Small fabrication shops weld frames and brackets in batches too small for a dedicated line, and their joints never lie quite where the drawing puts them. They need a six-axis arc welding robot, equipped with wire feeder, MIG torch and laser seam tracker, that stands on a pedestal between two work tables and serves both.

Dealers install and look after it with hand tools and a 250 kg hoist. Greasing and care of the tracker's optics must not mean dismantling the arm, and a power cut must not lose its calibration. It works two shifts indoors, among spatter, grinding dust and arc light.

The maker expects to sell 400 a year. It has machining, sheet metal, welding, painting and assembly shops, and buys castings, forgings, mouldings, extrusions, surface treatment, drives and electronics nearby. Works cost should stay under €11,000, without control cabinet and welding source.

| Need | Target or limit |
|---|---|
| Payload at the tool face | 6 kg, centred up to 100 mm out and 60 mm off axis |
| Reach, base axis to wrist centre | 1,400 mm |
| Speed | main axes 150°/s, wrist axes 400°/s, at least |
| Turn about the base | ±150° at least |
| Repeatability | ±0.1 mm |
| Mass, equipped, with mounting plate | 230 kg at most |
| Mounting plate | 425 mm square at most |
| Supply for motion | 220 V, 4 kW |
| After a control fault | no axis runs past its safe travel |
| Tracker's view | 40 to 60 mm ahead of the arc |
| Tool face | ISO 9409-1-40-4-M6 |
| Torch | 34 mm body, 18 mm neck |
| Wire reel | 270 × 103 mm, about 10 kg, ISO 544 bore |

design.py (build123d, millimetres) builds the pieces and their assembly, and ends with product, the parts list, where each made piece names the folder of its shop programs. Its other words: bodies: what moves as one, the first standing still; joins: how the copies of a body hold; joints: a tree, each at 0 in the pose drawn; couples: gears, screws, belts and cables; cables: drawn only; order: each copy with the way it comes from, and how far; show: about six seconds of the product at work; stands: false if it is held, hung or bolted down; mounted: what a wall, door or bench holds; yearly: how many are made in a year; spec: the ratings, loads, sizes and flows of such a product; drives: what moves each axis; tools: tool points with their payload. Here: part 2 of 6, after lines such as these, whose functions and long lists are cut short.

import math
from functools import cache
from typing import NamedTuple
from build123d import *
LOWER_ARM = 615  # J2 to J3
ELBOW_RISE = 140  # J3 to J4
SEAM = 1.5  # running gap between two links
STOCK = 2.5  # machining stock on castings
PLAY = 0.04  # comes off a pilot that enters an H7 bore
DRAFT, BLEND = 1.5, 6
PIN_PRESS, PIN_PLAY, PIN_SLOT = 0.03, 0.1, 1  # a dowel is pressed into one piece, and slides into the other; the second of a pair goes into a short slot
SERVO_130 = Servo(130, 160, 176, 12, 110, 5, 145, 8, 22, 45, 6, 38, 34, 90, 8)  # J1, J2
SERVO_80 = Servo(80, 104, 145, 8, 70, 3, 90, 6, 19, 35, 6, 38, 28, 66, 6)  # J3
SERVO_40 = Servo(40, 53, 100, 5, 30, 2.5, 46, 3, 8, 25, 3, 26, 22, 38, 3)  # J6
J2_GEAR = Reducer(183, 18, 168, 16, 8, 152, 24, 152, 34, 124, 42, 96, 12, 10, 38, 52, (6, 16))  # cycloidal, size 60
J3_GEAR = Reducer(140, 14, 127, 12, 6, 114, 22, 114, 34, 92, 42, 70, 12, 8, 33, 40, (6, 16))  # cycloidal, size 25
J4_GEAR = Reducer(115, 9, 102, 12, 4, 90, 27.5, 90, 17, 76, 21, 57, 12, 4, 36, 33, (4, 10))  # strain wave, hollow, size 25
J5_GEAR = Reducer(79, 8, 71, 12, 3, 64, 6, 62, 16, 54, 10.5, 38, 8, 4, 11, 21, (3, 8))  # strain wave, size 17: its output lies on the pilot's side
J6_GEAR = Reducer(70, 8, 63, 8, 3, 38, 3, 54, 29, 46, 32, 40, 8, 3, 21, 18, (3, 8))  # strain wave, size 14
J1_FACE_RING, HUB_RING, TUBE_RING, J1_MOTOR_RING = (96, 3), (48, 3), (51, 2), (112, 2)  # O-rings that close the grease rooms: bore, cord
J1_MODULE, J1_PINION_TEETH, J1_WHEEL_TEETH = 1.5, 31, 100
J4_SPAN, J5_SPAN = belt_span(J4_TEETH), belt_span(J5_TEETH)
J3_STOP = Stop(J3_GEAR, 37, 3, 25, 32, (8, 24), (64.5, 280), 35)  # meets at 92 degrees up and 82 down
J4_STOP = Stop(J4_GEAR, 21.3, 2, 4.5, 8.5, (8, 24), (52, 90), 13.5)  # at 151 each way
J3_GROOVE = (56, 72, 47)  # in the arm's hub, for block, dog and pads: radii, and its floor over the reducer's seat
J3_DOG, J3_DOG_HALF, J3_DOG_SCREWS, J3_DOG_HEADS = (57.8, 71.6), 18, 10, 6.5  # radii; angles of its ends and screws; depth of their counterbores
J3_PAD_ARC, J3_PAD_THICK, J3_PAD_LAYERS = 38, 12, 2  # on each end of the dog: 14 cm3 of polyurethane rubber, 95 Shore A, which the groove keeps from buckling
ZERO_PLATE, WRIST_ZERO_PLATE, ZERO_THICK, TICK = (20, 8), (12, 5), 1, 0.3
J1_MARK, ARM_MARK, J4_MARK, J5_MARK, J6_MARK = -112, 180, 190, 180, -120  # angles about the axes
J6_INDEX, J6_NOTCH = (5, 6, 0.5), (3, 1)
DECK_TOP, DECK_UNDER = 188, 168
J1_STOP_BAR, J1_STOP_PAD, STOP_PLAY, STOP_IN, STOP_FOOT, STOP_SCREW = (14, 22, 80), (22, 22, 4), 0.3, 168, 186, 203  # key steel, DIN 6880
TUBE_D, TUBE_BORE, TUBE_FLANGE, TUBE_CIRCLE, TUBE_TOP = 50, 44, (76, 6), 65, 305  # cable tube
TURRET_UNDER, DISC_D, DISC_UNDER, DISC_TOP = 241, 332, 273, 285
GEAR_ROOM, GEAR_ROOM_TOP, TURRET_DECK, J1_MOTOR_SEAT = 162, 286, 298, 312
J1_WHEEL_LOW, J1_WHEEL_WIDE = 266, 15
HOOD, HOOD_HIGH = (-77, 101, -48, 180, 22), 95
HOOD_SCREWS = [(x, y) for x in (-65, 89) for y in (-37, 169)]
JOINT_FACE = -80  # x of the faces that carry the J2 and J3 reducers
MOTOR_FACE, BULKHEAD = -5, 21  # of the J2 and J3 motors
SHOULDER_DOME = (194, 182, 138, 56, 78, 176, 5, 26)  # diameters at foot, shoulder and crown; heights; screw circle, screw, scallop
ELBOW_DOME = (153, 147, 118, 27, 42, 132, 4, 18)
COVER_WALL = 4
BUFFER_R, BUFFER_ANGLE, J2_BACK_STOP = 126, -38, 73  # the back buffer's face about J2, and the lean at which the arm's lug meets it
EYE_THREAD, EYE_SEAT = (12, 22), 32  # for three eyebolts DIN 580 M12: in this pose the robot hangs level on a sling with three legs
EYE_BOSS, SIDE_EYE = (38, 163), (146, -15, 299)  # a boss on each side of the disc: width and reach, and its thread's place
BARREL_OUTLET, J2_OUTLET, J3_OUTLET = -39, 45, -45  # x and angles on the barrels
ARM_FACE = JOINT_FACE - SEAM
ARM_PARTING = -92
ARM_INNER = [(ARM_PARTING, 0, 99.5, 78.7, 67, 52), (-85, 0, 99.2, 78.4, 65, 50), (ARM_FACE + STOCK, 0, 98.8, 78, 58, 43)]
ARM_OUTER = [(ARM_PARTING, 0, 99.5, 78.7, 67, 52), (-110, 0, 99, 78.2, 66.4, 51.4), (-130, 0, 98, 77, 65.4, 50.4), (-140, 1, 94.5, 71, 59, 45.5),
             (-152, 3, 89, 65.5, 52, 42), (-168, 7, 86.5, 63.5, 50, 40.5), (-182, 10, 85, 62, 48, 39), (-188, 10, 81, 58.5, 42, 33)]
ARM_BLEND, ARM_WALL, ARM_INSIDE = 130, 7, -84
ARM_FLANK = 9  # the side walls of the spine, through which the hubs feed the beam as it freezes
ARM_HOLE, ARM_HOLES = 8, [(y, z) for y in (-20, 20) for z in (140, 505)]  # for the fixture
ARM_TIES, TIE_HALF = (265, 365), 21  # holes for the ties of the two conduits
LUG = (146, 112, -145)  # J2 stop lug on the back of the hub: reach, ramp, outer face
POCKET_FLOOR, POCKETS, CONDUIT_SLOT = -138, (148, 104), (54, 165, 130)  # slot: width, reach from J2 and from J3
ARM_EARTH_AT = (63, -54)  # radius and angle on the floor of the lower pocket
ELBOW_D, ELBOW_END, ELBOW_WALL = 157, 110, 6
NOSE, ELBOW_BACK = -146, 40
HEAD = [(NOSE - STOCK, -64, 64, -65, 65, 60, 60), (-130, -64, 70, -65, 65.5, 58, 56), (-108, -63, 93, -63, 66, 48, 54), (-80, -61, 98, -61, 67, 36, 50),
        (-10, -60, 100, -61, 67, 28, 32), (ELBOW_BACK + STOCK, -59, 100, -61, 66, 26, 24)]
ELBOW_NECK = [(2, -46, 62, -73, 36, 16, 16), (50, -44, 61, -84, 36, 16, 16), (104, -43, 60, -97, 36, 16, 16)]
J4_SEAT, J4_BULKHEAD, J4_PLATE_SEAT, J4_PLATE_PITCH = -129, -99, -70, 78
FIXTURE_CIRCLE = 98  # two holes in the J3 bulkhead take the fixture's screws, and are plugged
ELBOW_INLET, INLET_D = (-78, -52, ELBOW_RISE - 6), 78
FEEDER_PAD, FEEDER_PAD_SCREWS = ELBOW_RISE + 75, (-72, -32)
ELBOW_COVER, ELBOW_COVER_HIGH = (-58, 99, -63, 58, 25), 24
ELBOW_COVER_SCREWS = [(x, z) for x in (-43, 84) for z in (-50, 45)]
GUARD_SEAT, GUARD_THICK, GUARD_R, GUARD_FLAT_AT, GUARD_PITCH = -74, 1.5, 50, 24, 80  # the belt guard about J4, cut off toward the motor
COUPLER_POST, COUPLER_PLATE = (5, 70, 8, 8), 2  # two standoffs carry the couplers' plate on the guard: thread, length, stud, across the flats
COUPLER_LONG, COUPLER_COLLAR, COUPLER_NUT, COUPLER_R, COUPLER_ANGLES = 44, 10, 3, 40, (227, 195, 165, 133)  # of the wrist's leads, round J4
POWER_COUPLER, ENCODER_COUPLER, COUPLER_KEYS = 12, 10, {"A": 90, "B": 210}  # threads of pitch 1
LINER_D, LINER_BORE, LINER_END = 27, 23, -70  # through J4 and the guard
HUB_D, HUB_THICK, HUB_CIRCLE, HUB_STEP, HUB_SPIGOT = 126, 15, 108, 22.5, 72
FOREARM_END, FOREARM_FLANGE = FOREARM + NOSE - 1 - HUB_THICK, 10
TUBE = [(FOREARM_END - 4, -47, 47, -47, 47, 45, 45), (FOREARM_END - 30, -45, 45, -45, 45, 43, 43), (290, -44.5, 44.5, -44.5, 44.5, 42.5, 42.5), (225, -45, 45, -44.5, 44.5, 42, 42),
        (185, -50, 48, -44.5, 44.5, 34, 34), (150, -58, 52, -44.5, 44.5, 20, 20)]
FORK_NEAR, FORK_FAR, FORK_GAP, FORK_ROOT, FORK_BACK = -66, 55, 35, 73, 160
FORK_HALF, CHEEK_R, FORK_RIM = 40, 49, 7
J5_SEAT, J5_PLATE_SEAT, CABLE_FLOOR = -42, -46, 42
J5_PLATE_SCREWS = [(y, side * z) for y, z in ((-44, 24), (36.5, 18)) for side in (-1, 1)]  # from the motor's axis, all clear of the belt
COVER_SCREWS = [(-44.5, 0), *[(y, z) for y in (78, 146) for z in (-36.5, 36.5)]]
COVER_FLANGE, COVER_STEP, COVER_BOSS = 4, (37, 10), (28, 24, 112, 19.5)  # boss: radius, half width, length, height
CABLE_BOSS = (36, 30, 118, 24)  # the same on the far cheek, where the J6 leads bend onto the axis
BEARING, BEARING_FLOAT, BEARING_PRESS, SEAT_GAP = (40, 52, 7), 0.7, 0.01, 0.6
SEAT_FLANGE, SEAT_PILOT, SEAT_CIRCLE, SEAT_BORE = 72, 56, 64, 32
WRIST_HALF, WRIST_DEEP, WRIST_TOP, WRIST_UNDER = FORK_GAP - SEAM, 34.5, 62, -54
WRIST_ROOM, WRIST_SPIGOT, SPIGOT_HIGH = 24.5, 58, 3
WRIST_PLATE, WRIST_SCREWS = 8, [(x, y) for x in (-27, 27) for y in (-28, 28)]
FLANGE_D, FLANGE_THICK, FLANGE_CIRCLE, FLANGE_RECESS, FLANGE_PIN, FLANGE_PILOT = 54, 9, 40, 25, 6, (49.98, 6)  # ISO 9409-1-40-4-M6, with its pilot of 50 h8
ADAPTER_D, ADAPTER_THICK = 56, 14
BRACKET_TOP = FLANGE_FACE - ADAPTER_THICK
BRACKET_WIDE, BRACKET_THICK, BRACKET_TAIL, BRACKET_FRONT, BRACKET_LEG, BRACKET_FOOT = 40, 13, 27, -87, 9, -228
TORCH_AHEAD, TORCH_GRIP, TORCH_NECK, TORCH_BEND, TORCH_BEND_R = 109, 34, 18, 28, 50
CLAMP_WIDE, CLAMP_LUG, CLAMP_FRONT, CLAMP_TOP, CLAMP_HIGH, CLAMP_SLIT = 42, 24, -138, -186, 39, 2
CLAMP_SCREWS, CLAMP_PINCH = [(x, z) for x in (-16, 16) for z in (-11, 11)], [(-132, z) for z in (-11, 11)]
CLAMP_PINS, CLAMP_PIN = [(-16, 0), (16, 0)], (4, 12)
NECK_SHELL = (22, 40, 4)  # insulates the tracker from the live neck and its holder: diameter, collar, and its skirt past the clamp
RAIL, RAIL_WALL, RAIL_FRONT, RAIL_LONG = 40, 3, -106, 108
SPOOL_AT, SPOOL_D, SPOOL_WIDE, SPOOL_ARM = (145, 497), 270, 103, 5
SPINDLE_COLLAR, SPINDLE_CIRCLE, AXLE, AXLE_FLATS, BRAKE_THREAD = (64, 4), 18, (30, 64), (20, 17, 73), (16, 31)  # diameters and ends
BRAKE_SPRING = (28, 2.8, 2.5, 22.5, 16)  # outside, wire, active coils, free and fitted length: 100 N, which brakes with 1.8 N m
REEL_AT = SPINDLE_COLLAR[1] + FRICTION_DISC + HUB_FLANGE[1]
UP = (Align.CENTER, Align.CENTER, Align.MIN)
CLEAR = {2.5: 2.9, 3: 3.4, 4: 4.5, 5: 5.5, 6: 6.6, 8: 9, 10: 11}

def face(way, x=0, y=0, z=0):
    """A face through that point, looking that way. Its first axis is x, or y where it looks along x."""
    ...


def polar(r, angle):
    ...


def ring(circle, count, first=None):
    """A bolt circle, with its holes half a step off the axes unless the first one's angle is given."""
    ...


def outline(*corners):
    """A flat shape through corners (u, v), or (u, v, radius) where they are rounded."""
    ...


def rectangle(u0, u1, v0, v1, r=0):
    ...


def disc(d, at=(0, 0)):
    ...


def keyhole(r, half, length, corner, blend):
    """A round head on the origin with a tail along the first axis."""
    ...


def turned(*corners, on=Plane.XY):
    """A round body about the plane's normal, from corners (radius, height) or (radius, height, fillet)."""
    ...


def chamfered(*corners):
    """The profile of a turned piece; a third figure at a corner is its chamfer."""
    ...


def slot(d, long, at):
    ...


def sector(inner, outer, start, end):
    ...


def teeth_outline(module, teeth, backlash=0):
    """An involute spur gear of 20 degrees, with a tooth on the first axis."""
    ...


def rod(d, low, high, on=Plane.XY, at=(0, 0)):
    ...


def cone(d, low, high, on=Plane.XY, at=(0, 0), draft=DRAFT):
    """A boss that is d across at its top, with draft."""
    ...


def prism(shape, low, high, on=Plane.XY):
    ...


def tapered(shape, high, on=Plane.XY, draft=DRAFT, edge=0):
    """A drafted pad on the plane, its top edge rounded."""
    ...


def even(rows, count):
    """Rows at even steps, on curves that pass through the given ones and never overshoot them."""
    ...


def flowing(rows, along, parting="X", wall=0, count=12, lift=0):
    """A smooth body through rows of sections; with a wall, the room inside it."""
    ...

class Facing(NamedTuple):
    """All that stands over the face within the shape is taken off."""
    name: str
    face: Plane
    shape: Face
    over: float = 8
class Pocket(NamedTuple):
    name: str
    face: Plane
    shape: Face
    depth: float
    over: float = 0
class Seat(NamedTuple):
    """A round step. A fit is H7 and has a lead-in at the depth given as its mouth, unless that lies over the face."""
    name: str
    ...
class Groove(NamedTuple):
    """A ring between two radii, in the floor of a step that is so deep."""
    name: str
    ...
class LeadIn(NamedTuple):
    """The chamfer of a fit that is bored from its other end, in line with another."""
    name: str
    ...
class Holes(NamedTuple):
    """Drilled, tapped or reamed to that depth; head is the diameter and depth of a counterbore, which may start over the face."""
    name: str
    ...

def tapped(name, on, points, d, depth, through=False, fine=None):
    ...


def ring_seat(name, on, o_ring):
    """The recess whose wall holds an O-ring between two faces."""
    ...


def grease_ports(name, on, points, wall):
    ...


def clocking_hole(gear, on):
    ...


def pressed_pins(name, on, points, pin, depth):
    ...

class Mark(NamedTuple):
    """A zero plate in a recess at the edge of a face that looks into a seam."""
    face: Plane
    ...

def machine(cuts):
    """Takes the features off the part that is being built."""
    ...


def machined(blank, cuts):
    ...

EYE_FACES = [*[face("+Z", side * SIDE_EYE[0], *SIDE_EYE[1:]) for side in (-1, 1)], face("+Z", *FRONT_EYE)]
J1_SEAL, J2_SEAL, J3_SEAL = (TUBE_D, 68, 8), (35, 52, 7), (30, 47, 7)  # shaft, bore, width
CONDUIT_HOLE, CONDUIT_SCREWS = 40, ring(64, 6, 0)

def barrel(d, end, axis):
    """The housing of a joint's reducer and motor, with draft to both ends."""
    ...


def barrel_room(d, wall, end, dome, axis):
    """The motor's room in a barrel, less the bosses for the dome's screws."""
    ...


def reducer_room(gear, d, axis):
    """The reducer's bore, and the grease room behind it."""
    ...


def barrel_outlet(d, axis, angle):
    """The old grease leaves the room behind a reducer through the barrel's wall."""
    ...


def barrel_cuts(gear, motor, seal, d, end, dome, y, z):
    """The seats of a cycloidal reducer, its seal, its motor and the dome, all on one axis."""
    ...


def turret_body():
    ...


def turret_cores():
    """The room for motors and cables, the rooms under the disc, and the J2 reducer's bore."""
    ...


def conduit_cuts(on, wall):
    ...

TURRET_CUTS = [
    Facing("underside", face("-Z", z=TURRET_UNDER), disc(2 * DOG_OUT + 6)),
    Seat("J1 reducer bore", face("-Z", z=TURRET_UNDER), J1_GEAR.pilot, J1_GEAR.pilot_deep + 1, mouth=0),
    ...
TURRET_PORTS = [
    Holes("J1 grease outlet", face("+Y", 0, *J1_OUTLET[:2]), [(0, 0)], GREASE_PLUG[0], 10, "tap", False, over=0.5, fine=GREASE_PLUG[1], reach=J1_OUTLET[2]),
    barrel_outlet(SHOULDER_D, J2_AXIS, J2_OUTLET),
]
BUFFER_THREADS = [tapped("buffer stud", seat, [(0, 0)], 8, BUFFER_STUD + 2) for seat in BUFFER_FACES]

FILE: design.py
EYE_THREADS = [*[tapped("eyebolt", seat, [(0, 0)], EYE_THREAD[0], SIDE_EYE[2] - DISC_UNDER, True) for seat in EYE_FACES[:2]], tapped("eyebolt", EYE_FACES[2], [(0, 0)], *EYE_THREAD)]


@cache
def turret_casting():
    with BuildPart() as turret:
        add(turret_body())
        for core in turret_cores():
            add(core, mode=Mode.SUBTRACT)
    return turret.solid()


def make_turret():
    return machined(turret_casting(), [*TURRET_CUTS, *TURRET_PORTS, *BUFFER_THREADS, *EYE_THREADS])


# ================================================================ covers, each bedded on face sealant
def scallop(point, toward, width, low, high):
    """The drafted notch in which a cover's screw sits, open toward that angle."""
    with BuildPart() as notch:
        with BuildSketch(Plane.XY.offset(low)):
            with Locations(Pos(*point) * Rot(0, 0, toward) * Pos(20, 0)):
                SlotCenterToCenter(40, width)
        extrude(amount=high - low, taper=-2)
    return notch.solid()


def cover_shell(outside, inside, screws, toward, width, seat, high):
    """The body and the room of a cast cover with its rim on z = 0, and a scallop for each screw."""
    with BuildPart() as room:
        add(inside)
        add([scallop(p, a, width + 2 * COVER_WALL, -STOCK - 1, high + 1) for p, a in zip(screws, toward)], mode=Mode.SUBTRACT)
    with BuildPart() as cover:
        add(outside)
        add([scallop(p, a, width, seat + 1.6, high + 1) for p, a in zip(screws, toward)], mode=Mode.SUBTRACT)
    return cover.solid(), room.solid()


def make_cover(shell, cuts):
    with BuildPart() as cover:
        add(shell[0])
        add(shell[1], mode=Mode.SUBTRACT)
        machine(cuts)
    return cover.part


def cover_cuts(shape, screws, screw, seat):
    return [
        Facing("rim", face("-Z"), shape),
        Holes("screw holes", face("-Z"), [(x, -y) for x, y in screws], CLEAR[screw], seat + 2),
        Holes("screw seats", face("+Z", z=seat + 2), screws, 2 * screw + 2, 2, "spot face", over=1),
    ]


DOME_SEAT, HOOD_SEAT = 8, 6


@cache
def dome_shell(dome):
    foot, shoulder, crown, rise, high, circle, screw, width = dome
    shell = [turned((0, -STOCK), (foot / 2 - w, -STOCK), (shoulder / 2 - w, rise - w / 3, 14 - w), (crown / 2 - w / 3, high - w, 14 - w), (0, high - w)) for w in (0, COVER_WALL)]
    return cover_shell(*shell, ring(circle, 4, 0), (0, 90, 180, 270), width, DOME_SEAT, high)


def dome_cuts(dome):
    return cover_cuts(disc(dome[0] + 4), ring(dome[5], 4, 0), dome[6], DOME_SEAT)


def make_shoulder_dome():
    return make_cover(dome_shell(SHOULDER_DOME), dome_cuts(SHOULDER_DOME))


def make_elbow_dome():
    return make_cover(dome_shell(ELBOW_DOME), dome_cuts(ELBOW_DOME))


def box_cover_shell(size, high, screws, edge):
    left, right, front, back, r = size
    shell = [tapered(rectangle(left + w, right - w, front + w, back - w, r - w), high + STOCK - w, Plane.XY.offset(-STOCK), edge=edge - w) for w in (0, COVER_WALL)]
    toward = [math.degrees(math.atan2(math.copysign(1, y - (front + back) / 2), math.copysign(1, x))) for x, y in screws]
    return cover_shell(*shell, screws, toward, 14, HOOD_SEAT, high)


def box_cover_cuts(size, screws):
    return cover_cuts(rectangle(size[0] - 2, size[1] + 2, -size[3] - 2, -size[2] + 2), screws, 5, HOOD_SEAT)


def hood_shell():
    return box_cover_shell(HOOD, HOOD_HIGH, HOOD_SCREWS, 18)


def make_turret_hood():
    return make_cover(hood_shell(), box_cover_cuts(HOOD, HOOD_SCREWS))


def elbow_cover_shell():
    return box_cover_shell(ELBOW_COVER, ELBOW_COVER_HIGH, ELBOW_COVER_SCREWS, 12)


def make_elbow_cover():
    return make_cover(elbow_cover_shell(), box_cover_cuts(ELBOW_COVER, ELBOW_COVER_SCREWS))


# ================================================================ lower arm: origin on J2, z toward J3
def arm_layer(x, rise, r2, r3, w2, w3):
    """The arm's outline at one depth: two hubs, blended into a tapering beam."""
    with BuildSketch() as layer:
        Circle(r2)
        with Locations((0, LOWER_ARM)):
            Circle(r3)
        add(outline((-w2, 0), (w2, 0), (w3, LOWER_ARM), (-w3, LOWER_ARM)))
        fillet([v for v in layer.vertices() if 10 < v.Y < LOWER_ARM - 10], ARM_BLEND)
    return (Plane((x, 0, 0), x_dir=(0, 1, 0), z_dir=(LOWER_ARM, 0, -rise)) * layer.face()).outer_wire()


ARM_HUBS, ARM_SKIRTS = ((0, J2_GEAR), (LOWER_ARM, J3_GEAR)), ARM_INNER[0][2:4]
ARM_ROOM_ENDS, LUG_TURN = (J2_GEAR.d / 2 + 12, LOWER_ARM - J3_GEAR.d / 2 - 12), -BUFFER_ANGLE - J2_BACK_STOP


@cache
def arm_body():
    with BuildPart() as arm:
        add(Solid.make_loft([arm_layer(*row) for row in even(ARM_OUTER, 16)]))
        add(Solid.make_loft([arm_layer(*row) for row in even(ARM_INNER, 4)]))
        reach, ramp, end = LUG
        lug = outline((80, 0, 4), (80, -50, 4), (reach, -ramp, 4), (reach, 0, 6))
        add(tapered(Rot(0, 0, LUG_TURN) * lug, ARM_PARTING - end, face("-X", ARM_PARTING), edge=2))
        low, high = ARM_SKIRTS[0] + 2, LOWER_ARM - ARM_SKIRTS[1] - 2
        add(prism(outline((JOINT_FACE + 2, low), (ARM_INSIDE, low + 6), (ARM_INSIDE, high - 6), (JOINT_FACE + 2, high)), -100, 100, face("-Y")), mode=Mode.SUBTRACT)
    return arm.solid()


def arm_recesses():
    """The room of each reducer, as cast."""
    for z, gear in ARM_HUBS:
        r, floor = gear.d / 2 - 0.5, JOINT_FACE - gear.body_high - 0.5
        yield turned((0, floor), (r - 1, floor, 3), (r, ARM_FACE + STOCK), (0, ARM_FACE + STOCK), on=face("+X", z=z))


def arm_pockets(reach):
    """The open pocket in each hub with its slot for the conduit, running out to x = reach."""
    slot, low, high = CONDUIT_SLOT
    lower, upper = keyhole(POCKETS[0] / 2, slot / 2, low, slot / 2 - 2, 14), keyhole(POCKETS[1] / 2, slot / 2, high, slot / 2 - 2, 14)
    pockets = [prism(Rot(0, 0, turn) * shape, -POCKET_FLOOR + STOCK, -reach, face("-X", z=z)) for shape, turn, z in ((lower, -90, 0), (upper, 90, LOWER_ARM))]
    return [pocket.fillet(BLEND, pocket.faces().sort_by(Axis.X)[-1].edges()) for pocket in pockets]


@cache
def arm_room():
    """The hollow of the beam, through which the harness climbs."""
    ends = []
    for z in ARM_ROOM_ENDS:
        t = z / LOWER_ARM
        beam, spine = (row[4] + (row[5] - row[4]) * t - wall for row, wall in ((ARM_OUTER[2], ARM_WALL), (ARM_OUTER[5], ARM_FLANK)))
        inner, outer = ARM_INSIDE - ARM_WALL + 0.5, ARM_OUTER[-1][0] + ARM_OUTER[-1][1] * t + ARM_WALL
        side = [(inner, beam, 8), (-122, beam, 10), (-146, spine, 10), (outer, spine - 1, 10)]
        ends.append((Plane.XY.offset(z) * outline(*side, *[(x, -y, r) for x, y, r in side[::-1]])).outer_wire())
    return Solid.make_loft(ends)


@cache
def arm_casting():
    with BuildPart() as arm:
        add(arm_body())
        add(arm_room(), mode=Mode.SUBTRACT)
        add([*arm_pockets(-200), *arm_recesses()], mode=Mode.SUBTRACT)
    return arm.solid()


def hub_room(gear):
    return gear.body_high + 3 - SEAM


def hub_cuts(z, gear, pocket, skirt, mark):
    inner, web = face("+X", ARM_FACE, z=z), face("-X", POCKET_FLOOR, z=z)
    top = hub_room(gear)
    return [
        Facing("skirt", inner, disc(2 * skirt + 52), STOCK + 1),
        Seat("room for the reducer", inner, gear.d + 4, top),
        Seat("output register", inner, gear.out, gear.out_high - SEAM, mouth=top),
        ring_seat("seat of the O-ring", face("+X", JOINT_FACE - gear.out_high, z=z), HUB_RING),
        Seat("face for the screw heads", web, pocket - 4, 0, over=STOCK + BLEND),
        Holes("output screws", face("+X", JOINT_FACE - gear.out_high, z=z), ring(gear.out_circle, gear.out_screws), CLEAR[gear.out_screw], JOINT_FACE - gear.out_high - POCKET_FLOOR),
        clocking_hole(gear, face("+X", JOINT_FACE - gear.out_high, z=z)),
        mark.seat(),
        grease_ports("grease inlet", web, [(0, 0)], JOINT_FACE - gear.out_high - POCKET_FLOOR),
    ]


def dog_screws(angle=0):
    return [polar(J3_STOP.pin_at[0], angle + side * J3_DOG_SCREWS) for side in (-1, 1)]


ARM_MARKS = [Mark(face("+X", ARM_FACE, z=z), round(skirt - 1.5), ARM_MARK) for (z, _), skirt in zip(ARM_HUBS, ARM_SKIRTS)]
HUB_CUTS = [hub_cuts(*hub, *more) for hub, *more in zip(ARM_HUBS, POCKETS, ARM_SKIRTS, ARM_MARKS)]
GROOVE_FLOOR = face("+X", JOINT_FACE - J3_GROOVE[2], z=LOWER_ARM)
DOG_WEB = JOINT_FACE - J3_GROOVE[2] - POCKET_FLOOR + STOCK
ARM_CUTS = [
    *HUB_CUTS[0],
    *HUB_CUTS[1],
    Groove("groove of the J3 stop", face("+X", ARM_FACE, z=LOWER_ARM), *J3_GROOVE[:2], J3_GROOVE[2] - SEAM, hub_room(J3_GEAR)),
    pressed_pins("stop pin", GROOVE_FLOOR, [polar(*J3_STOP.pin_at)], J3_STOP.pin, DOG_WEB),
    tapped("dog screws", GROOVE_FLOOR, dog_screws(J3_STOP.pin_at[1]), 6, DOG_WEB + 2, True),
    tapped("earth screw", face("-X", POCKET_FLOOR), [polar(*ARM_EARTH_AT)], 5, 8.5),
]
ARM_FIXTURE_HOLES = Holes("fixture holes", face("+X", ARM_INSIDE), ARM_HOLES, ARM_HOLE, ARM_WALL + 1)
ARM_TIE_HOLES = Holes("tie holes", face("+X", ARM_INSIDE), [(y, z) for y in (-TIE_HALF, TIE_HALF) for z in ARM_TIES], ARM_HOLE, ARM_WALL + 1)


def make_lower_arm():
    return machined(arm_casting(), [ARM_FIXTURE_HOLES, ARM_TIE_HOLES, *ARM_CUTS])


# ================================================================ elbow: origin on J3
J3_AXIS = face("+X")
NOSE_FACE, BACK_FACE = face("-Y", y=NOSE, z=ELBOW_RISE), face("+Y", y=ELBOW_BACK, z=ELBOW_RISE)
J4_PLATE_FACE = face("+Y", J4_SPAN, J4_PLATE_SEAT, ELBOW_RISE)
J4_PLATE_SCREWS = [(0, -J4_PLATE_PITCH / 2), (0, J4_PLATE_PITCH / 2)]
GUARD_FACE, GUARD_SCREWS = face("+Y", y=GUARD_SEAT, z=ELBOW_RISE), ring(GUARD_PITCH, 2)
COUPLER_SEAT, COUPLERS = GUARD_SEAT + GUARD_THICK + COUPLER_POST[1] + COUPLER_PLATE, [polar(COUPLER_R, angle) for angle in COUPLER_ANGLES]
COUPLER_FRONT, COUPLER_THREADS = COUPLER_SEAT - (COUPLER_LONG - COUPLER_COLLAR) / 2, 2 * (POWER_COUPLER, ENCODER_COUPLER)
ELBOW_MARKS = [Mark(face("-X", JOINT_FACE), ELBOW_D / 2 - 2, ARM_MARK), Mark(NOSE_FACE, HUB_D / 2, J4_MARK, WRIST_ZERO_PLATE)]


@cache
def elbow_body():
    with BuildPart() as elbow:
        for keep in (Keep.TOP, Keep.BOTTOM):  # barrel and neck, blended on each side of the parting
            with BuildPart() as half:
                add(barrel(ELBOW_D, ELBOW_END, J3_AXIS).split(J3_AXIS, keep))
                add(flowing(ELBOW_NECK, "Z", count=3).split(J3_AXIS, keep))
                fillet([e for e in half.edges(Select.NEW) if abs(e.center().X) > 0.1], BLEND)
        add(flowing(HEAD, "Y", count=14, lift=ELBOW_RISE))
        add(tapered(rectangle(-22, 32, 40, 100, 8), 50, face("+X", 40), edge=6))  # web under the J4 motor
        add(cone(INLET_D - 2, 0, -ELBOW_INLET[0] + STOCK - 30, face("-X", -30, *ELBOW_INLET[1:]), draft=3))
        for way in ("+X", "-X"):  # pad of the feeder's rail
            low, high = sorted(z if way == "+X" else -z for z in (ELBOW_RISE + 56, FEEDER_PAD + STOCK))
            add(tapered(rectangle(RAIL_FRONT - 2, RAIL_FRONT + RAIL_LONG + 2, low, high, 3), RAIL / 2 + 2, face(way)))
    return elbow.solid()


@cache
def elbow_cores():
    """The rooms of both motors, joined through the neck, and the J3 reducer's bore."""
    with BuildPart() as head:
        add(flowing(HEAD, "Y", wall=ELBOW_WALL, count=14, lift=ELBOW_RISE))
        split(bisect_by=face("+Y", y=J4_BULKHEAD))
        for x, z in ELBOW_COVER_SCREWS:
            add(prism(rectangle(*sorted((x - math.copysign(7, x), 2 * x)), *sorted((z - math.copysign(7, z), 2 * z)), 6), -22, 5, BACK_FACE), mode=Mode.SUBTRACT)
        for x, z in J4_PLATE_SCREWS:
            add(prism(rectangle(-14, 14, *sorted((z - math.copysign(7, z), 2 * z)), 5), -40, STOCK, J4_PLATE_FACE), mode=Mode.SUBTRACT)
        for x, z in GUARD_SCREWS:
            add(prism(rectangle(-8, 8, *sorted((z - math.copysign(7, z), 2 * z)), 5), -40, STOCK, GUARD_FACE), mode=Mode.SUBTRACT)
        add([rod(18, FEEDER_PAD - 20, FEEDER_PAD, at=(0, y)) for y in FEEDER_PAD_SCREWS], mode=Mode.SUBTRACT)
    with BuildPart() as room:
        add(prism(rectangle(-36, 52, -66, 27, 10), 20, 100))
        add(rod(ELBOW_D - 8, JOINT_FACE, MOTOR_FACE + STOCK + 1, J3_AXIS), mode=Mode.SUBTRACT)
        add(head.part)
        add(barrel_room(ELBOW_D, ELBOW_WALL, ELBOW_END, ELBOW_DOME, J3_AXIS))
        add(turned((0, STOCK), (J4_GEAR.d / 2 - STOCK, STOCK), (J4_GEAR.d / 2 - STOCK, NOSE - J4_SEAT + STOCK), (J4_GEAR.pilot / 2 - STOCK, NOSE - J4_SEAT + STOCK),
                   (J4_GEAR.pilot / 2 - STOCK, NOSE - J4_BULKHEAD - 4), (0, NOSE - J4_BULKHEAD - 4), on=NOSE_FACE))
    return room.part, reducer_room(J3_GEAR, ELBOW_D, J3_AXIS)

@cache
def elbow_casting():
    with BuildPart() as elbow:
        add(elbow_body())
        for core in elbow_cores():
            add(core, mode=Mode.SUBTRACT)
    return elbow.solid()


ELBOW_CUTS = [
    *barrel_cuts(J3_GEAR, SERVO_80, J3_SEAL, ELBOW_D, ELBOW_END, ELBOW_DOME, 0, 0),
    *conduit_cuts(face("-X", *ELBOW_INLET), 32),
    Facing("nose", NOSE_FACE, disc(HUB_D + 12), STOCK + 1),
    Seat("room for the J4 reducer's flange", NOSE_FACE, J4_GEAR.d + 2, J4_SEAT - NOSE),
    Seat("J4 reducer bore", NOSE_FACE, J4_GEAR.pilot, J4_BULKHEAD - NOSE + 1, mouth=J4_SEAT - NOSE),
    tapped("J4 reducer screws", face("-Y", y=J4_SEAT, z=ELBOW_RISE), ring(J4_GEAR.circle, J4_GEAR.screws), J4_GEAR.screw, 13),
    Facing("cover face", BACK_FACE, rectangle(-64, 104, -72, 64), STOCK + 1),
    Pocket("motor plate seats", J4_PLATE_FACE, rectangle(-18, 18, -49, 49, 11), 0, STOCK + 1),
    tapped("motor plate screws", J4_PLATE_FACE, J4_PLATE_SCREWS, 5, 12),
    *[Seat("seat of the belt guard", GUARD_FACE, 28, 0, p, over=14) for p in GUARD_SCREWS],
    tapped("belt guard screws", GUARD_FACE, GUARD_SCREWS, COUPLER_POST[0], COUPLER_POST[2] + 2),
    tapped("cover screws", BACK_FACE, ELBOW_COVER_SCREWS, 5, 11),
    Facing("rail pad", face("+Z", z=FEEDER_PAD), rectangle(-26, 26, RAIL_FRONT - 6, RAIL_FRONT + RAIL_LONG + 6), STOCK + 1),
    tapped("rail screws", face("+Z", z=FEEDER_PAD), [(0, y) for y in FEEDER_PAD_SCREWS], 6, 13),
    *[mark.seat() for mark in ELBOW_MARKS],
]
ELBOW_HOLES = grease_ports("fixture holes", face("+X", MOTOR_FACE + STOCK), ring(FIXTURE_CIRCLE, 2, 0), BULKHEAD + 2 * STOCK)
ELBOW_OUTLET = barrel_outlet(ELBOW_D, J3_AXIS, J3_OUTLET)


def make_elbow_housing():
    return machined(elbow_casting(), [ELBOW_HOLES, ELBOW_OUTLET, *ELBOW_CUTS])


# ================================================================ forearm: origin at the wrist centre
NEAR_FACE, FAR_FACE, END_FACE = face("-X", FORK_NEAR), face("+X", FORK_FAR), face("+Y", y=FOREARM_END)
FOREARM_SCREWS = [polar(HUB_CIRCLE / 2, side + k * HUB_STEP) for side in (0, 180) for k in (-1.5, -0.5, 0.5, 1.5)]
COVER_SHAPE = keyhole(CHEEK_R, FORK_HALF, FORK_BACK, 8, 30)
FORK_POCKET = keyhole(J5_GEAR.d / 2 + 1, FORK_HALF - FORK_RIM, FORK_BACK - FORK_RIM + 1, 9, 20)
CAST_POCKET = keyhole(J5_GEAR.d / 2 - 1, FORK_HALF - FORK_RIM - 2, FORK_BACK - FORK_RIM - 1, 7, 22)
MOTOR_WAY = (J5_SPAN - 31.5, J5_SPAN + 31.5, -31.5, 31.5, 6)
LEAD_WAY = (J5_SPAN, FORK_BACK - FORK_RIM - 1, -30, 30, 7)  # on the cable side, where the J5 motor's leads turn
FOREARM_MARK = Mark(face("-X", FORK_GAP), CHEEK_R - 1, J5_MARK, WRIST_ZERO_PLATE, 20)


@cache
def forearm_body():
    near, far = FORK_NEAR - STOCK - 0.5, FORK_FAR + STOCK + 0.5
    plan = [(near, -60), (-FORK_GAP, -60), (-FORK_GAP, FORK_ROOT, 9), (FORK_GAP, FORK_ROOT, 9), (FORK_GAP, -60), (far, -60), (far, FORK_BACK + 2, 4), (near, FORK_BACK + 2, 4)]
    with BuildSketch() as side:
        Circle(CHEEK_R)
        add(outline((0, -FORK_HALF), (190, -FORK_HALF, 100), (250, -49), (FOREARM_END + 9, -49), (FOREARM_END + 9, 49), (250, 49), (190, FORK_HALF, 100), (0, FORK_HALF)))
        fillet([v for v in side.vertices() if 10 < v.X < CHEEK_R], 30)
    with BuildPart() as forearm:
        add(tapered(outline(*plan), CHEEK_R + 3, draft=1.1))
        mirror(about=Plane.XY)
        add(flowing(TUBE, "Y", "Z", count=16))
        add(prism(side.face(), -80, 80, face("+X")), mode=Mode.INTERSECT)
        r = HUB_D / 2
        add(turned((0, STOCK), (r, STOCK), (r, -FOREARM_FLANGE - 1, 0.8), (47, -FOREARM_FLANGE - 1.6, 3), (42, -FOREARM_FLANGE - 14), (0, -FOREARM_FLANGE - 14), on=END_FACE))
    return forearm.solid()


@cache
def forearm_core():
    """The bore of the tube, and the J5 motor's room, which opens into the room in each cheek."""
    with BuildPart() as room:
        add(turned((0, STOCK), (HUB_SPIGOT / 2 - STOCK, STOCK), (HUB_SPIGOT / 2 - STOCK, -18), (38.5, -32), (38.5, 235 - FOREARM_END), (33, 190 - FOREARM_END), (31, J5_SPAN + 20 - FOREARM_END), (0, J5_SPAN + 20 - FOREARM_END), on=END_FACE))
        add(prism(rectangle(*MOTOR_WAY), J5_PLATE_SEAT - STOCK, CABLE_FLOOR + STOCK, face("+X")))
        add(prism(rectangle(*LEAD_WAY), 0, CABLE_FLOOR + STOCK, face("+X")))
        add(prism(CAST_POCKET, FORK_NEAR - STOCK - 1, J5_PLATE_SEAT - STOCK, face("+X")))
        add(prism(CAST_POCKET, CABLE_FLOOR + STOCK, FORK_FAR + STOCK + 1, face("+X")))
        add(prism(rectangle(-32, 40, J5_SPAN, 176, 22), -30, 30))
    return room.solid()


@cache
def forearm_casting():
    with BuildPart() as forearm:
        add(forearm_body())
        add(forearm_core(), mode=Mode.SUBTRACT)
    return forearm.solid()


FORK_SIDE = rectangle(-CHEEK_R - 2, FORK_BACK + 4, -CHEEK_R - 2, CHEEK_R + 2)
FOREARM_CUTS = [
    Facing("belt side", NEAR_FACE, FORK_SIDE),
    Pocket("belt room", NEAR_FACE, FORK_POCKET, J5_PLATE_SEAT - FORK_NEAR),
    Seat("room for the J5 reducer's flange", NEAR_FACE, J5_GEAR.d + 1, J5_SEAT - FORK_NEAR),
    Seat("J5 reducer bore", face("-X", J5_SEAT), J5_GEAR.pilot, -J5_SEAT - FORK_GAP + 1, mouth=0),
    tapped("J5 reducer screws", face("-X", J5_SEAT), ring(J5_GEAR.circle, J5_GEAR.screws), J5_GEAR.screw, -J5_SEAT - FORK_GAP, True),
    tapped("motor plate screws", face("-X", J5_PLATE_SEAT, J5_SPAN), J5_PLATE_SCREWS, 4, 8.2),
    tapped("belt cover screws", NEAR_FACE, COVER_SCREWS, 3, 8),
    Seat("bearing seat bore", face("-X", FORK_GAP), SEAT_PILOT, CABLE_FLOOR + STOCK + 0.5 - FORK_GAP, mouth=-1),
    Facing("cable side", FAR_FACE, FORK_SIDE),
    Pocket("cable room", FAR_FACE, FORK_POCKET, FORK_FAR - CABLE_FLOOR),
    LeadIn("bearing seat bore", face("+X", CABLE_FLOOR), SEAT_PILOT),
    tapped("bearing seat screws", face("+X", CABLE_FLOOR), ring(SEAT_CIRCLE, 4), 3, CABLE_FLOOR - FORK_GAP, True),
    tapped("cable cover screws", FAR_FACE, COVER_SCREWS, 3, 8),
    Facing("flange", END_FACE, disc(HUB_D + 4)),
    Seat("hub register", END_FACE, HUB_SPIGOT, 4, mouth=0),
    Holes("flange screws", END_FACE, FOREARM_SCREWS, CLEAR[5], FOREARM_FLANGE + 2),
    Holes("dog hole", END_FACE, [polar(J4_STOP.pin_at[0], -J4_STOP.pin_at[1])], J4_STOP.pin[0] + PIN_PLAY, 6, through=False),
]
FLANGE_BACK = (HUB_CIRCLE / 2 - 7, FOREARM_FLANGE)  # the screw heads' face starts at this radius, where it runs out in the cast fillet


def make_forearm():
    with BuildPart() as forearm:
        add(forearm_casting())
        machine([*FOREARM_CUTS, FOREARM_MARK.seat()])
        r, z = FLANGE_BACK
        add(turned((r, -z), (r + 20, -z), (r + 20, -z - 4), (r, -z - 4), on=END_FACE), mode=Mode.SUBTRACT)
    return forearm.part


@cache
def cheek_cover_shell(boss, step=None):
    r, half, length, high = boss
    floor = Plane.XY.offset(-STOCK + 1)
    with BuildPart() as cover:
        add(tapered(COVER_SHAPE, COVER_FLANGE + STOCK - 1, floor, 3, 1.5))
        if step:
            add(tapered(disc(2 * step[0] + 2), step[1], draft=6, edge=2.5))
        add(tapered(keyhole(r + 2, half + 2, length + half + 2, 12, 8), high, draft=6, edge=4))
    with BuildPart() as room:
        add(tapered(keyhole(r - 1.5, half - 1.5, length + half - 1.5, 9, 11), high - COVER_WALL + STOCK - 1, floor, 6, 2))
        if step:
            add(tapered(disc(2 * step[0] - 6), step[1] - COVER_WALL + STOCK - 1, floor, 6))
    return cover.solid(), room.solid()


CHEEK_COVER_CUTS = [
    Facing("joint face", face("-Z"), FORK_SIDE),
    Holes("screw holes", face("-Z"), COVER_SCREWS, CLEAR[3], COVER_FLANGE),
]


def make_belt_cover():
    return make_cover(cheek_cover_shell(COVER_BOSS, COVER_STEP), CHEEK_COVER_CUTS)


def make_cable_cover():
    return make_cover(cheek_cover_shell(CABLE_BOSS), CHEEK_COVER_CUTS)


# ================================================================ wrist body: origin at the wrist centre
@cache
def wrist_body():
    with BuildSketch() as side:
        Circle(CHEEK_R + 0.3)
        add(outline((-WRIST_DEEP, WRIST_UNDER - STOCK), (WRIST_DEEP, WRIST_UNDER - STOCK), (WRIST_DEEP, WRIST_TOP, 6), (-WRIST_DEEP, WRIST_TOP, 6)))
        fillet([v for v in side.vertices() if 20 < abs(v.Y) < 45], 16)
    with BuildPart() as wrist:
        add(tapered(side.face(), WRIST_HALF + STOCK - 0.5, face("+X"), 1.1, 4.5))
        mirror(about=Plane.YZ)
    return wrist.solid()


@cache
def wrist_core():
    """The J6 motor's room, open below and to the cable side."""
    with BuildPart() as room:
        add(prism(rectangle(-WRIST_ROOM, WRIST_ROOM, -WRIST_ROOM - 2, WRIST_ROOM + 2, 12), WRIST_UNDER - STOCK - 1, WRIST_TOP - 6))
        add(rod(2 * CHEEK_R - 14, -WRIST_ROOM + 1, WRIST_ROOM - 3, face("+X")))
        add(rod(BEARING[1] - 8, 0, WRIST_HALF + STOCK, face("+X")))
    return room.solid()


@cache
def wrist_casting():
    with BuildPart() as wrist:
        add(wrist_body())
        add(wrist_core(), mode=Mode.SUBTRACT)
    return wrist.solid()


WRIST_SIDE = rectangle(-CHEEK_R - 2, CHEEK_R + 2, -WRIST_TOP - 2, WRIST_TOP + 2)
J5_OUTPUT = J5_SEAT + J5_GEAR.out_high
J5_HEADS = J5_OUTPUT + 4
WRIST_MARK = Mark(face("+X", WRIST_HALF), CHEEK_R - 1.5, J5_MARK, WRIST_ZERO_PLATE)
WRIST_CUTS = [
    Facing("drive side", face("-X", -WRIST_HALF), WRIST_SIDE),
    Seat("J5 output register", face("-X", -WRIST_HALF), J5_GEAR.out, J5_OUTPUT + WRIST_HALF, mouth=0),
    Facing("bearing side", face("+X", WRIST_HALF), WRIST_SIDE),
    Seat("bearing bore", face("+X", WRIST_HALF), BEARING[1], BEARING[2] + BEARING_FLOAT, mouth=0),
    Seat("bearing shoulder", face("+X", WRIST_HALF), BEARING[1] - 3, WRIST_HALF - WRIST_ROOM + 4),
    Holes("J5 output screws", face("-X", J5_OUTPUT), ring(J5_GEAR.out_circle, J5_GEAR.out_screws), CLEAR[4], -WRIST_ROOM + 1 - J5_OUTPUT),
    Holes("seats of the output screws", face("+X", 1 - WRIST_ROOM), ring(J5_GEAR.out_circle, J5_GEAR.out_screws), 8, 1 - WRIST_ROOM - J5_HEADS, "spot face", over=1),
    clocking_hole(J5_GEAR, face("-X", J5_OUTPUT)),
    WRIST_MARK.seat(),
    Facing("underside", face("-Z", z=WRIST_UNDER), rectangle(-38, 38, -38, 38)),
    Seat("plate register", face("-Z", z=WRIST_UNDER), WRIST_SPIGOT, SPIGOT_HIGH + 0.5, mouth=0),
    tapped("plate screws", face("-Z", z=WRIST_UNDER), WRIST_SCREWS, 4, 10),
]


def make_wrist_body():
    return machined(wrist_casting(), WRIST_CUTS)


# ================================================================ turned pieces
def make_turned(profile, cuts=()):
    with BuildPart() as piece:
        with BuildSketch(Plane.XZ):
            Polygon(*profile, align=None)
        revolve(axis=Axis.Z)
        machine(cuts)
    return piece.part


TUBE_LONG = TUBE_TOP - DECK_UNDER
CABLE_TUBE = chamfered((TUBE_BORE / 2, -TUBE_FLANGE[1], 2), (TUBE_FLANGE[0] / 2, -TUBE_FLANGE[1], 0.5), (TUBE_FLANGE[0] / 2, 0, 0.5), ((TUBE_D - PLAY) / 2, 0),
                       ((TUBE_D - PLAY) / 2, TUBE_LONG, 1), (TUBE_BORE / 2, TUBE_LONG, 1))
CABLE_TUBE_CUTS = [Holes("screw holes", face("-Z", z=-TUBE_FLANGE[1]), ring(TUBE_CIRCLE, 3, -90), CLEAR[5], TUBE_FLANGE[1])]


def make_cable_tube():  # keeps the harness from the J1 gears, and carries the lip of their seal
    return make_turned(CABLE_TUBE, CABLE_TUBE_CUTS)


def collar(motor):
    """Where the shoulder of a motor's shaft stands over its flange."""
    return motor.pilot_high + 2


def keyway_top(d, key):
    return d / 2 + round(0.46 * key, 1)  # DIN 6885


PINION_FACE, PINION_HUB, BACKLASH = J1_WHEEL_WIDE + 4, 36, 0.08
PINION_END = J1_MOTOR_SEAT - J1_WHEEL_LOW + 2
PINION_TIP = J1_MODULE * (J1_PINION_TEETH + 2) / 2
PINION = chamfered((SERVO_130.shaft / 2, collar(SERVO_130), 0.5), (PINION_HUB / 2, collar(SERVO_130), 0.5), (PINION_HUB / 2, PINION_END - PINION_FACE),
                   (PINION_TIP, PINION_END - PINION_FACE, 0.5), (PINION_TIP, PINION_END, 1), (SERVO_130.shaft / 2, PINION_END, 0.5))


def make_j1_pinion():  # in the motor's frame
    with BuildPart() as pinion:
        add(make_turned(PINION))
        extrude(teeth_outline(J1_MODULE, J1_PINION_TEETH, BACKLASH), amount=PINION_END, dir=(0, 0, 1), mode=Mode.INTERSECT)
        Box(keyway_top(SERVO_130.shaft, SERVO_130.key), SERVO_130.key, PINION_END, align=(Align.MIN, Align.CENTER, Align.MIN), mode=Mode.SUBTRACT)
    return pinion.part


HUB_RECESS = J4_GEAR.out_high + NOSE - J4_SEAT - 1
HUB_FRONT = HUB_THICK - HUB_RECESS
FOREARM_HUB = chamfered((LINER_D / 2, 0, 0.5), (J4_GEAR.out / 2, 0), (J4_GEAR.out / 2, -HUB_RECESS, 0.5), (HUB_D / 2, -HUB_RECESS, 0.5), (HUB_D / 2, HUB_FRONT, 0.5),
                        ((HUB_SPIGOT - PLAY) / 2, HUB_FRONT), ((HUB_SPIGOT - PLAY) / 2, HUB_FRONT + SPIGOT_HIGH, 0.5), (LINER_D / 2, HUB_FRONT + SPIGOT_HIGH, 0.5))
HUB_HEADS = 8
HUB_MARK = Mark(face("-Z", z=-HUB_RECESS), HUB_D / 2 - 1, -J4_MARK, WRIST_ZERO_PLATE)
FOREARM_HUB_CUTS = [
    pressed_pins("dog", face("+Z", z=HUB_FRONT), [polar(*J4_STOP.pin_at)], J4_STOP.pin, HUB_THICK),  # meets the J4 stop, and clocks the forearm
    HUB_MARK.seat(),
    clocking_hole(J4_GEAR, face("-Z")),
    Holes("output screws", face("+Z", z=HUB_FRONT + SPIGOT_HIGH), ring(J4_GEAR.out_circle, J4_GEAR.out_screws), CLEAR[4], HUB_FRONT + SPIGOT_HIGH, head=(8, HUB_FRONT + SPIGOT_HIGH - HUB_HEADS)),
    tapped("forearm screws", face("+Z", z=HUB_FRONT), FOREARM_SCREWS, 5, HUB_THICK, True),
]


def make_forearm_hub():  # origin on the output face of the J4 reducer
    return make_turned(FOREARM_HUB, FOREARM_HUB_CUTS)


LINER_LONG, LINER_PRESS = LINER_END - J4_SEAT + J4_GEAR.out_high + HUB_FRONT + SPIGOT_HIGH, 0.07
CABLE_LINER = chamfered((LINER_BORE / 2, -LINER_LONG, 0.6), (LINER_D / 2 - 0.3, -LINER_LONG, 0.6), (LINER_D / 2 - 0.3, -13), ((LINER_D + LINER_PRESS) / 2, -12),
                        ((LINER_D + LINER_PRESS) / 2, 0), (LINER_D / 2 + 3, 0), (LINER_D / 2 + 3, 3, 0.5), (LINER_BORE / 2, 3, 1.5))


def make_cable_liner():  # keeps the wrist's leads from the fast J4 input shaft
    return make_turned(CABLE_LINER)


CONDUIT_FLANGE_THICK, CONDUIT_FLANGE_BORE, FITTING_COLLAR = 6.5, 46.5, (53, 3)
CONDUIT_FLANGE = chamfered((FITTING_COLLAR[0] / 2 + 0.25, 0, 0.3), (INLET_D / 2 - 1, 0, 0.5), (INLET_D / 2 - 1, CONDUIT_FLANGE_THICK, 1), (CONDUIT_FLANGE_BORE / 2, CONDUIT_FLANGE_THICK, 0.5),
                           (CONDUIT_FLANGE_BORE / 2, FITTING_COLLAR[1]), (FITTING_COLLAR[0] / 2 + 0.25, FITTING_COLLAR[1]))
CONDUIT_FLANGE_CUTS = [Holes("screw holes", face("+Z", z=CONDUIT_FLANGE_THICK), CONDUIT_SCREWS, CLEAR[4], CONDUIT_FLANGE_THICK)]


def make_conduit_flange():  # holds a conduit's fitting by its collar
    return make_turned(CONDUIT_FLANGE, CONDUIT_FLANGE_CUTS)


SEAT_THICK, BEARING_AT, JOURNAL = 4, WRIST_HALF - BEARING[2], (BEARING[0] + BEARING_PRESS) / 2
SEAT_SHOULDER = WRIST_HALF - CABLE_FLOOR
BEARING_SEAT = chamfered((SEAT_BORE / 2, BEARING_AT - CABLE_FLOOR, 1), (JOURNAL, BEARING_AT - CABLE_FLOOR, 0.5), (JOURNAL, SEAT_SHOULDER), (BEARING[0] / 2 + 2, SEAT_SHOULDER),
                         (BEARING[0] / 2 + 2, SEAT_SHOULDER + SEAT_GAP), ((SEAT_PILOT - PLAY) / 2, SEAT_SHOULDER + SEAT_GAP, 0.5), ((SEAT_PILOT - PLAY) / 2, 0), (SEAT_FLANGE / 2, 0),
                         (SEAT_FLANGE / 2, SEAT_THICK, 0.5), (SEAT_BORE / 2, SEAT_THICK, 9))
BEARING_SEAT_CUTS = [Holes("screw holes", face("+Z", z=SEAT_THICK), ring(SEAT_CIRCLE, 4), CLEAR[3], SEAT_THICK)]


def make_bearing_seat():  # the hollow journal of J5 in the far cheek; its face keeps spatter off the bearing, whose outer ring floats in the wrist
    return make_turned(BEARING_SEAT, BEARING_SEAT_CUTS)


FLANGE_SCREWS, FLANGE_PIN_AT, FLANGE_HEADS = ring(FLANGE_CIRCLE, 4), [(0, FLANGE_CIRCLE / 2)], 5.5
FLANGE_COLLAR = FLANGE_THICK - FLANGE_PILOT[1]
TOOL_FLANGE = chamfered((0, -SPIGOT_HIGH), ((J6_GEAR.bore - PLAY) / 2, -SPIGOT_HIGH, 0.5), ((J6_GEAR.bore - PLAY) / 2, 0), (FLANGE_D / 2, 0, 0.5), (FLANGE_D / 2, FLANGE_COLLAR, 0.5),
                        (FLANGE_PILOT[0] / 2, FLANGE_COLLAR), (FLANGE_PILOT[0] / 2, FLANGE_THICK, 0.5), (0, FLANGE_THICK))
TOOL_FACE = face("+Z", z=FLANGE_THICK)
TOOL_FLANGE_CUTS = [  # ISO 9409-1-40-4-M6
    Seat("centring recess", TOOL_FACE, FLANGE_RECESS, 6, mouth=0),
    Holes("output screws", TOOL_FACE, ring(J6_GEAR.out_circle, J6_GEAR.out_screws), CLEAR[3], FLANGE_THICK, head=(6, FLANGE_THICK - FLANGE_HEADS)),
    tapped("tool screws", TOOL_FACE, FLANGE_SCREWS, 6, FLANGE_THICK, True),
    Holes("pin hole", TOOL_FACE, FLANGE_PIN_AT, FLANGE_PIN, FLANGE_THICK, "ream"),
    clocking_hole(J6_GEAR, face("-Z")),
    Pocket("zero notch", face("-Z"), Rot(0, 0, J6_MARK) * slot(J6_NOTCH[0], 8, (FLANGE_D / 2 - J6_NOTCH[1] + J6_NOTCH[0] / 2 + 4, 0)), FLANGE_COLLAR + 0.2),
]


def make_tool_flange():
    return make_turned(TOOL_FLANGE, TOOL_FLANGE_CUTS)


ADAPTER = chamfered((0, -SPIGOT_HIGH), ((FLANGE_RECESS - PLAY) / 2, -SPIGOT_HIGH, 0.5), ((FLANGE_RECESS - PLAY) / 2, 0), (ADAPTER_D / 2, 0, 1), (ADAPTER_D / 2, ADAPTER_THICK, 1), (0, ADAPTER_THICK))
ADAPTER_CUTS = [
    Holes("screw holes", face("+Z", z=ADAPTER_THICK), FLANGE_SCREWS, CLEAR[6], ADAPTER_THICK),
    Holes("pin hole", face("+Z", z=ADAPTER_THICK), FLANGE_PIN_AT, FLANGE_PIN - PIN_PRESS, ADAPTER_THICK, "ream"),
]


def make_flange_adapter():
    return make_turned(ADAPTER, ADAPTER_CUTS)


END_WASHER, COVER_AT = (9, 28, 3), REEL_AT + SPOOL_WIDE + 0.5
SPINDLE_LONG = COVER_AT - END_WASHER[2]
SPINDLE = chamfered((0, 0), (SPINDLE_COLLAR[0] / 2, 0, 0.5), (SPINDLE_COLLAR[0] / 2, SPINDLE_COLLAR[1], 0.5), (AXLE[0] / 2, SPINDLE_COLLAR[1]), (AXLE[0] / 2, AXLE[1], 1), (AXLE_FLATS[0] / 2, AXLE[1]),
                    (AXLE_FLATS[0] / 2, AXLE_FLATS[2], 0.5), (BRAKE_THREAD[0] / 2, AXLE_FLATS[2]), (BRAKE_THREAD[0] / 2, SPINDLE_LONG, 1.4), (0, SPINDLE_LONG))
SPINDLE_CUTS = [
    tapped("arm screws", face("-Z"), ring(SPINDLE_CIRCLE, 4), 6, 13),
    tapped("cap screw", face("+Z", z=SPINDLE_LONG), [(0, 0)], 8, 17),
    *[Pocket("flat for the brake washer", face("+Z", z=AXLE_FLATS[2]), slot(14, 16, (0, side * (AXLE_FLATS[1] / 2 + 7))), AXLE_FLATS[2] - AXLE[1]) for side in (-1, 1)],
]


def make_spool_spindle():  # the fixed axle of the reel's hub, with the thread that sets its brake
    return make_turned(SPINDLE, SPINDLE_CUTS)


def make_brake_spring():
    outer, wire, _, _, fitted = BRAKE_SPRING
    return make_ring(outer - 2 * wire, outer, fitted)


CAP_THICK = 6
SPOOL_CAP = chamfered((CLEAR[8] / 2, 0), (SPINDLE_COLLAR[0] / 2, 0, 0.5), (SPINDLE_COLLAR[0] / 2, CAP_THICK, 2), (CLEAR[8] / 2, CAP_THICK))


def make_spool_cap():
    return make_turned(SPOOL_CAP)


# ================================================================ milled pieces
def make_milled(shape, low, high, on, cuts):
    with BuildPart() as piece:
        extrude(on * Pos(0, 0, low) * shape, amount=high - low, dir=on.z_dir)
        machine(cuts)
    return piece.part


STOP_BAR_CUTS = [Holes("screw hole", face("+Y", y=J1_STOP_BAR[1], z=STOP_SCREW - STOP_FOOT), [(0, 0)], CLEAR[6], J1_STOP_BAR[1])]


def make_j1_stop_bar():  # bears the drive's peak torque, bends in a crash before the reducer or the base breaks, and is then changed
    wide, deep, long = J1_STOP_BAR
    return make_milled(rectangle(-wide / 2, wide / 2, 0, deep), 0, long, Plane.XY, STOP_BAR_CUTS)


def stop_shape(stop):
    return sector(stop.gear.body / 2 + 0.2, stop.gear.d / 2 + 0.5, -stop.half, stop.half)


def stop_holes(stop):
    gear = stop.gear
    points = [polar(gear.circle / 2, (2 * k + 1 - stop.screws) * 180 / gear.screws) for k in range(stop.screws)]
    return Holes("screw holes", face("+Z", z=stop.high), points, CLEAR[gear.screw], stop.high, head=(CAP_HEAD[gear.screw][0] + 0.5, stop.high - stop.thick))


def make_stop_block(stop):  # origin on the joint's axis, on the reducer's flange
    return make_milled(stop_shape(stop), 0, stop.high, Plane.XY, [stop_holes(stop)])


J3_DOG_SHAPE, J3_PAD_SHAPE, J3_DOG_HIGH = sector(*J3_DOG, -J3_DOG_HALF, J3_DOG_HALF), sector(*J3_DOG, -J3_PAD_ARC / 2, J3_PAD_ARC / 2), J3_PAD_LAYERS * J3_PAD_THICK
J3_DOG_CUTS = [
    Holes("screw holes", face("+Z", z=J3_DOG_HIGH), dog_screws(), CLEAR[6], J3_DOG_HIGH, head=(10.5, J3_DOG_HEADS)),
    Holes("pin hole", face("+Z", z=J3_DOG_HIGH), [(J3_STOP.pin_at[0], 0)], J3_STOP.pin[0], J3_DOG_HIGH, "ream"),
]


def make_j3_stop_dog():  # origin on J3, on the floor of the arm's groove
    return make_milled(J3_DOG_SHAPE, 0, J3_DOG_HIGH, Plane.XY, J3_DOG_CUTS)


def make_j3_stop_pad():
    return make_plate(J3_PAD_SHAPE, J3_PAD_THICK)


def make_j3_stop_block():
    return make_stop_block(J3_STOP)


def make_j4_stop_block():
    return make_stop_block(J4_STOP)


WRIST_PLATE_SHAPE = rectangle(-WRIST_HALF, WRIST_HALF, -WRIST_DEEP, WRIST_DEEP, 5)
PLATE_TOP, PLATE_UNDER = face("+Z", z=SPIGOT_HIGH), face("-Z", z=-WRIST_PLATE)
WRIST_PLATE_CUTS = [
    LeadIn("motor register", PLATE_TOP, SERVO_40.pilot),
    tapped("motor screws", PLATE_TOP, ring(SERVO_40.circle, 4), SERVO_40.screw, SPIGOT_HIGH + WRIST_PLATE, True),
    Seat("reducer register", PLATE_UNDER, J6_GEAR.pilot, J6_GEAR.pilot_deep + 0.5, mouth=0),
    Seat("motor register", PLATE_UNDER, SERVO_40.pilot, WRIST_PLATE + SPIGOT_HIGH + 0.5, mouth=-1),
    tapped("reducer screws", PLATE_UNDER, ring(J6_GEAR.circle, J6_GEAR.screws), J6_GEAR.screw, WRIST_PLATE, True),
    Holes("corner screws", PLATE_UNDER, WRIST_SCREWS, CLEAR[4], WRIST_PLATE),
]


def make_wrist_plate():  # carries the J6 motor above and its reducer below
    with BuildPart() as plate:
        extrude(WRIST_PLATE_SHAPE, amount=WRIST_PLATE, dir=(0, 0, -1))
        Cylinder((WRIST_SPIGOT - PLAY) / 2, SPIGOT_HIGH, align=UP)
        chamfer(plate.edges().group_by(Axis.Z)[-1], 0.3)
        machine(WRIST_PLATE_CUTS)
    return plate.part


CLAMP_MIDDLE, LEG_BACK = CLAMP_TOP - CLAMP_HIGH / 2, BRACKET_FRONT + BRACKET_LEG
BRACKET_SHAPE = outline((BRACKET_TAIL, BRACKET_TOP), (BRACKET_FRONT, BRACKET_TOP), (BRACKET_FRONT, BRACKET_FOOT), (LEG_BACK, BRACKET_FOOT),
                        (LEG_BACK, BRACKET_TOP - BRACKET_THICK, 6.5), (BRACKET_TAIL, BRACKET_TOP - BRACKET_THICK))
BRACKET_UNDER, BRACKET_HEADS = face("-Z", z=BRACKET_TOP - BRACKET_THICK), 5
BRACKET_CUTS = [
    Holes("flange screws", BRACKET_UNDER, FLANGE_SCREWS, CLEAR[6], BRACKET_THICK, head=(10.5, BRACKET_HEADS)),
    Holes("pin hole", BRACKET_UNDER, FLANGE_PIN_AT, FLANGE_PIN, BRACKET_THICK, "ream"),
    Holes("spare holes", BRACKET_UNDER, [(0, 40), (0, 60)], CLEAR[6], BRACKET_THICK),
    Holes("clamp screws", face("+Y", y=LEG_BACK, z=CLAMP_MIDDLE), CLAMP_SCREWS, CLEAR[4], BRACKET_LEG),
    pressed_pins("clamp pins", face("+Y", y=LEG_BACK, z=CLAMP_MIDDLE), CLAMP_PINS, CLAMP_PIN, BRACKET_LEG),
]


def make_torch_bracket():  # origin at the wrist centre
    return make_milled(BRACKET_SHAPE, -BRACKET_WIDE / 2, BRACKET_WIDE / 2, face("+X"), BRACKET_CUTS)


CLAMP_SIDE = [(CLAMP_LUG / 2, CLAMP_FRONT, 1.5), (CLAMP_LUG / 2, -TORCH_AHEAD - 16.5, 4.5), (CLAMP_WIDE / 2, -TORCH_AHEAD - 7.5, 3), (CLAMP_WIDE / 2, BRACKET_FRONT, 1.5)]
CLAMP_SHAPE = outline(*CLAMP_SIDE, *[(-x, y, r) for x, y, r in CLAMP_SIDE[::-1]])
CLAMP_CUTS = [
    Seat("torch bore", face("+Z", z=CLAMP_HIGH / 2), TORCH_GRIP, CLAMP_HIGH + 0.5, (0, -TORCH_AHEAD), mouth=0),
    tapped("bracket screws", face("+Y", y=BRACKET_FRONT), CLAMP_SCREWS, 4, 8),
    Holes("pin hole", face("+Y", y=BRACKET_FRONT), CLAMP_PINS[:1], CLAMP_PIN[0], CLAMP_PIN[1] / 2 + 1, "ream", False),
    Pocket("pin slot", face("+Y", y=BRACKET_FRONT), slot(CLAMP_PIN[0] + PLAY, PIN_SLOT, CLAMP_PINS[1]), CLAMP_PIN[1] / 2 + 1),
    Holes("pinch screws", face("-X", -CLAMP_LUG / 2), CLAMP_PINCH, CLEAR[5], CLAMP_LUG / 2),
    tapped("pinch threads", face("+X", CLAMP_LUG / 2), CLAMP_PINCH, 5, CLAMP_LUG / 2, True),
]


def make_torch_clamp():
    with BuildPart() as clamp:
        extrude(CLAMP_SHAPE, amount=CLAMP_HIGH / 2, both=True)
        machine(CLAMP_CUTS)
        with Locations((0, CLAMP_FRONT)):
            Box(CLAMP_SLIT, 2 * (-TORCH_AHEAD - CLAMP_FRONT), CLAMP_HIGH, mode=Mode.SUBTRACT)
    return clamp.part


def jaw(left, right, near, far):
    """One half of the clamp on the torch's neck, seen along the neck."""
    return (rectangle(left, right, *sorted((near, far))) - disc(NECK_SHELL[0])).face()
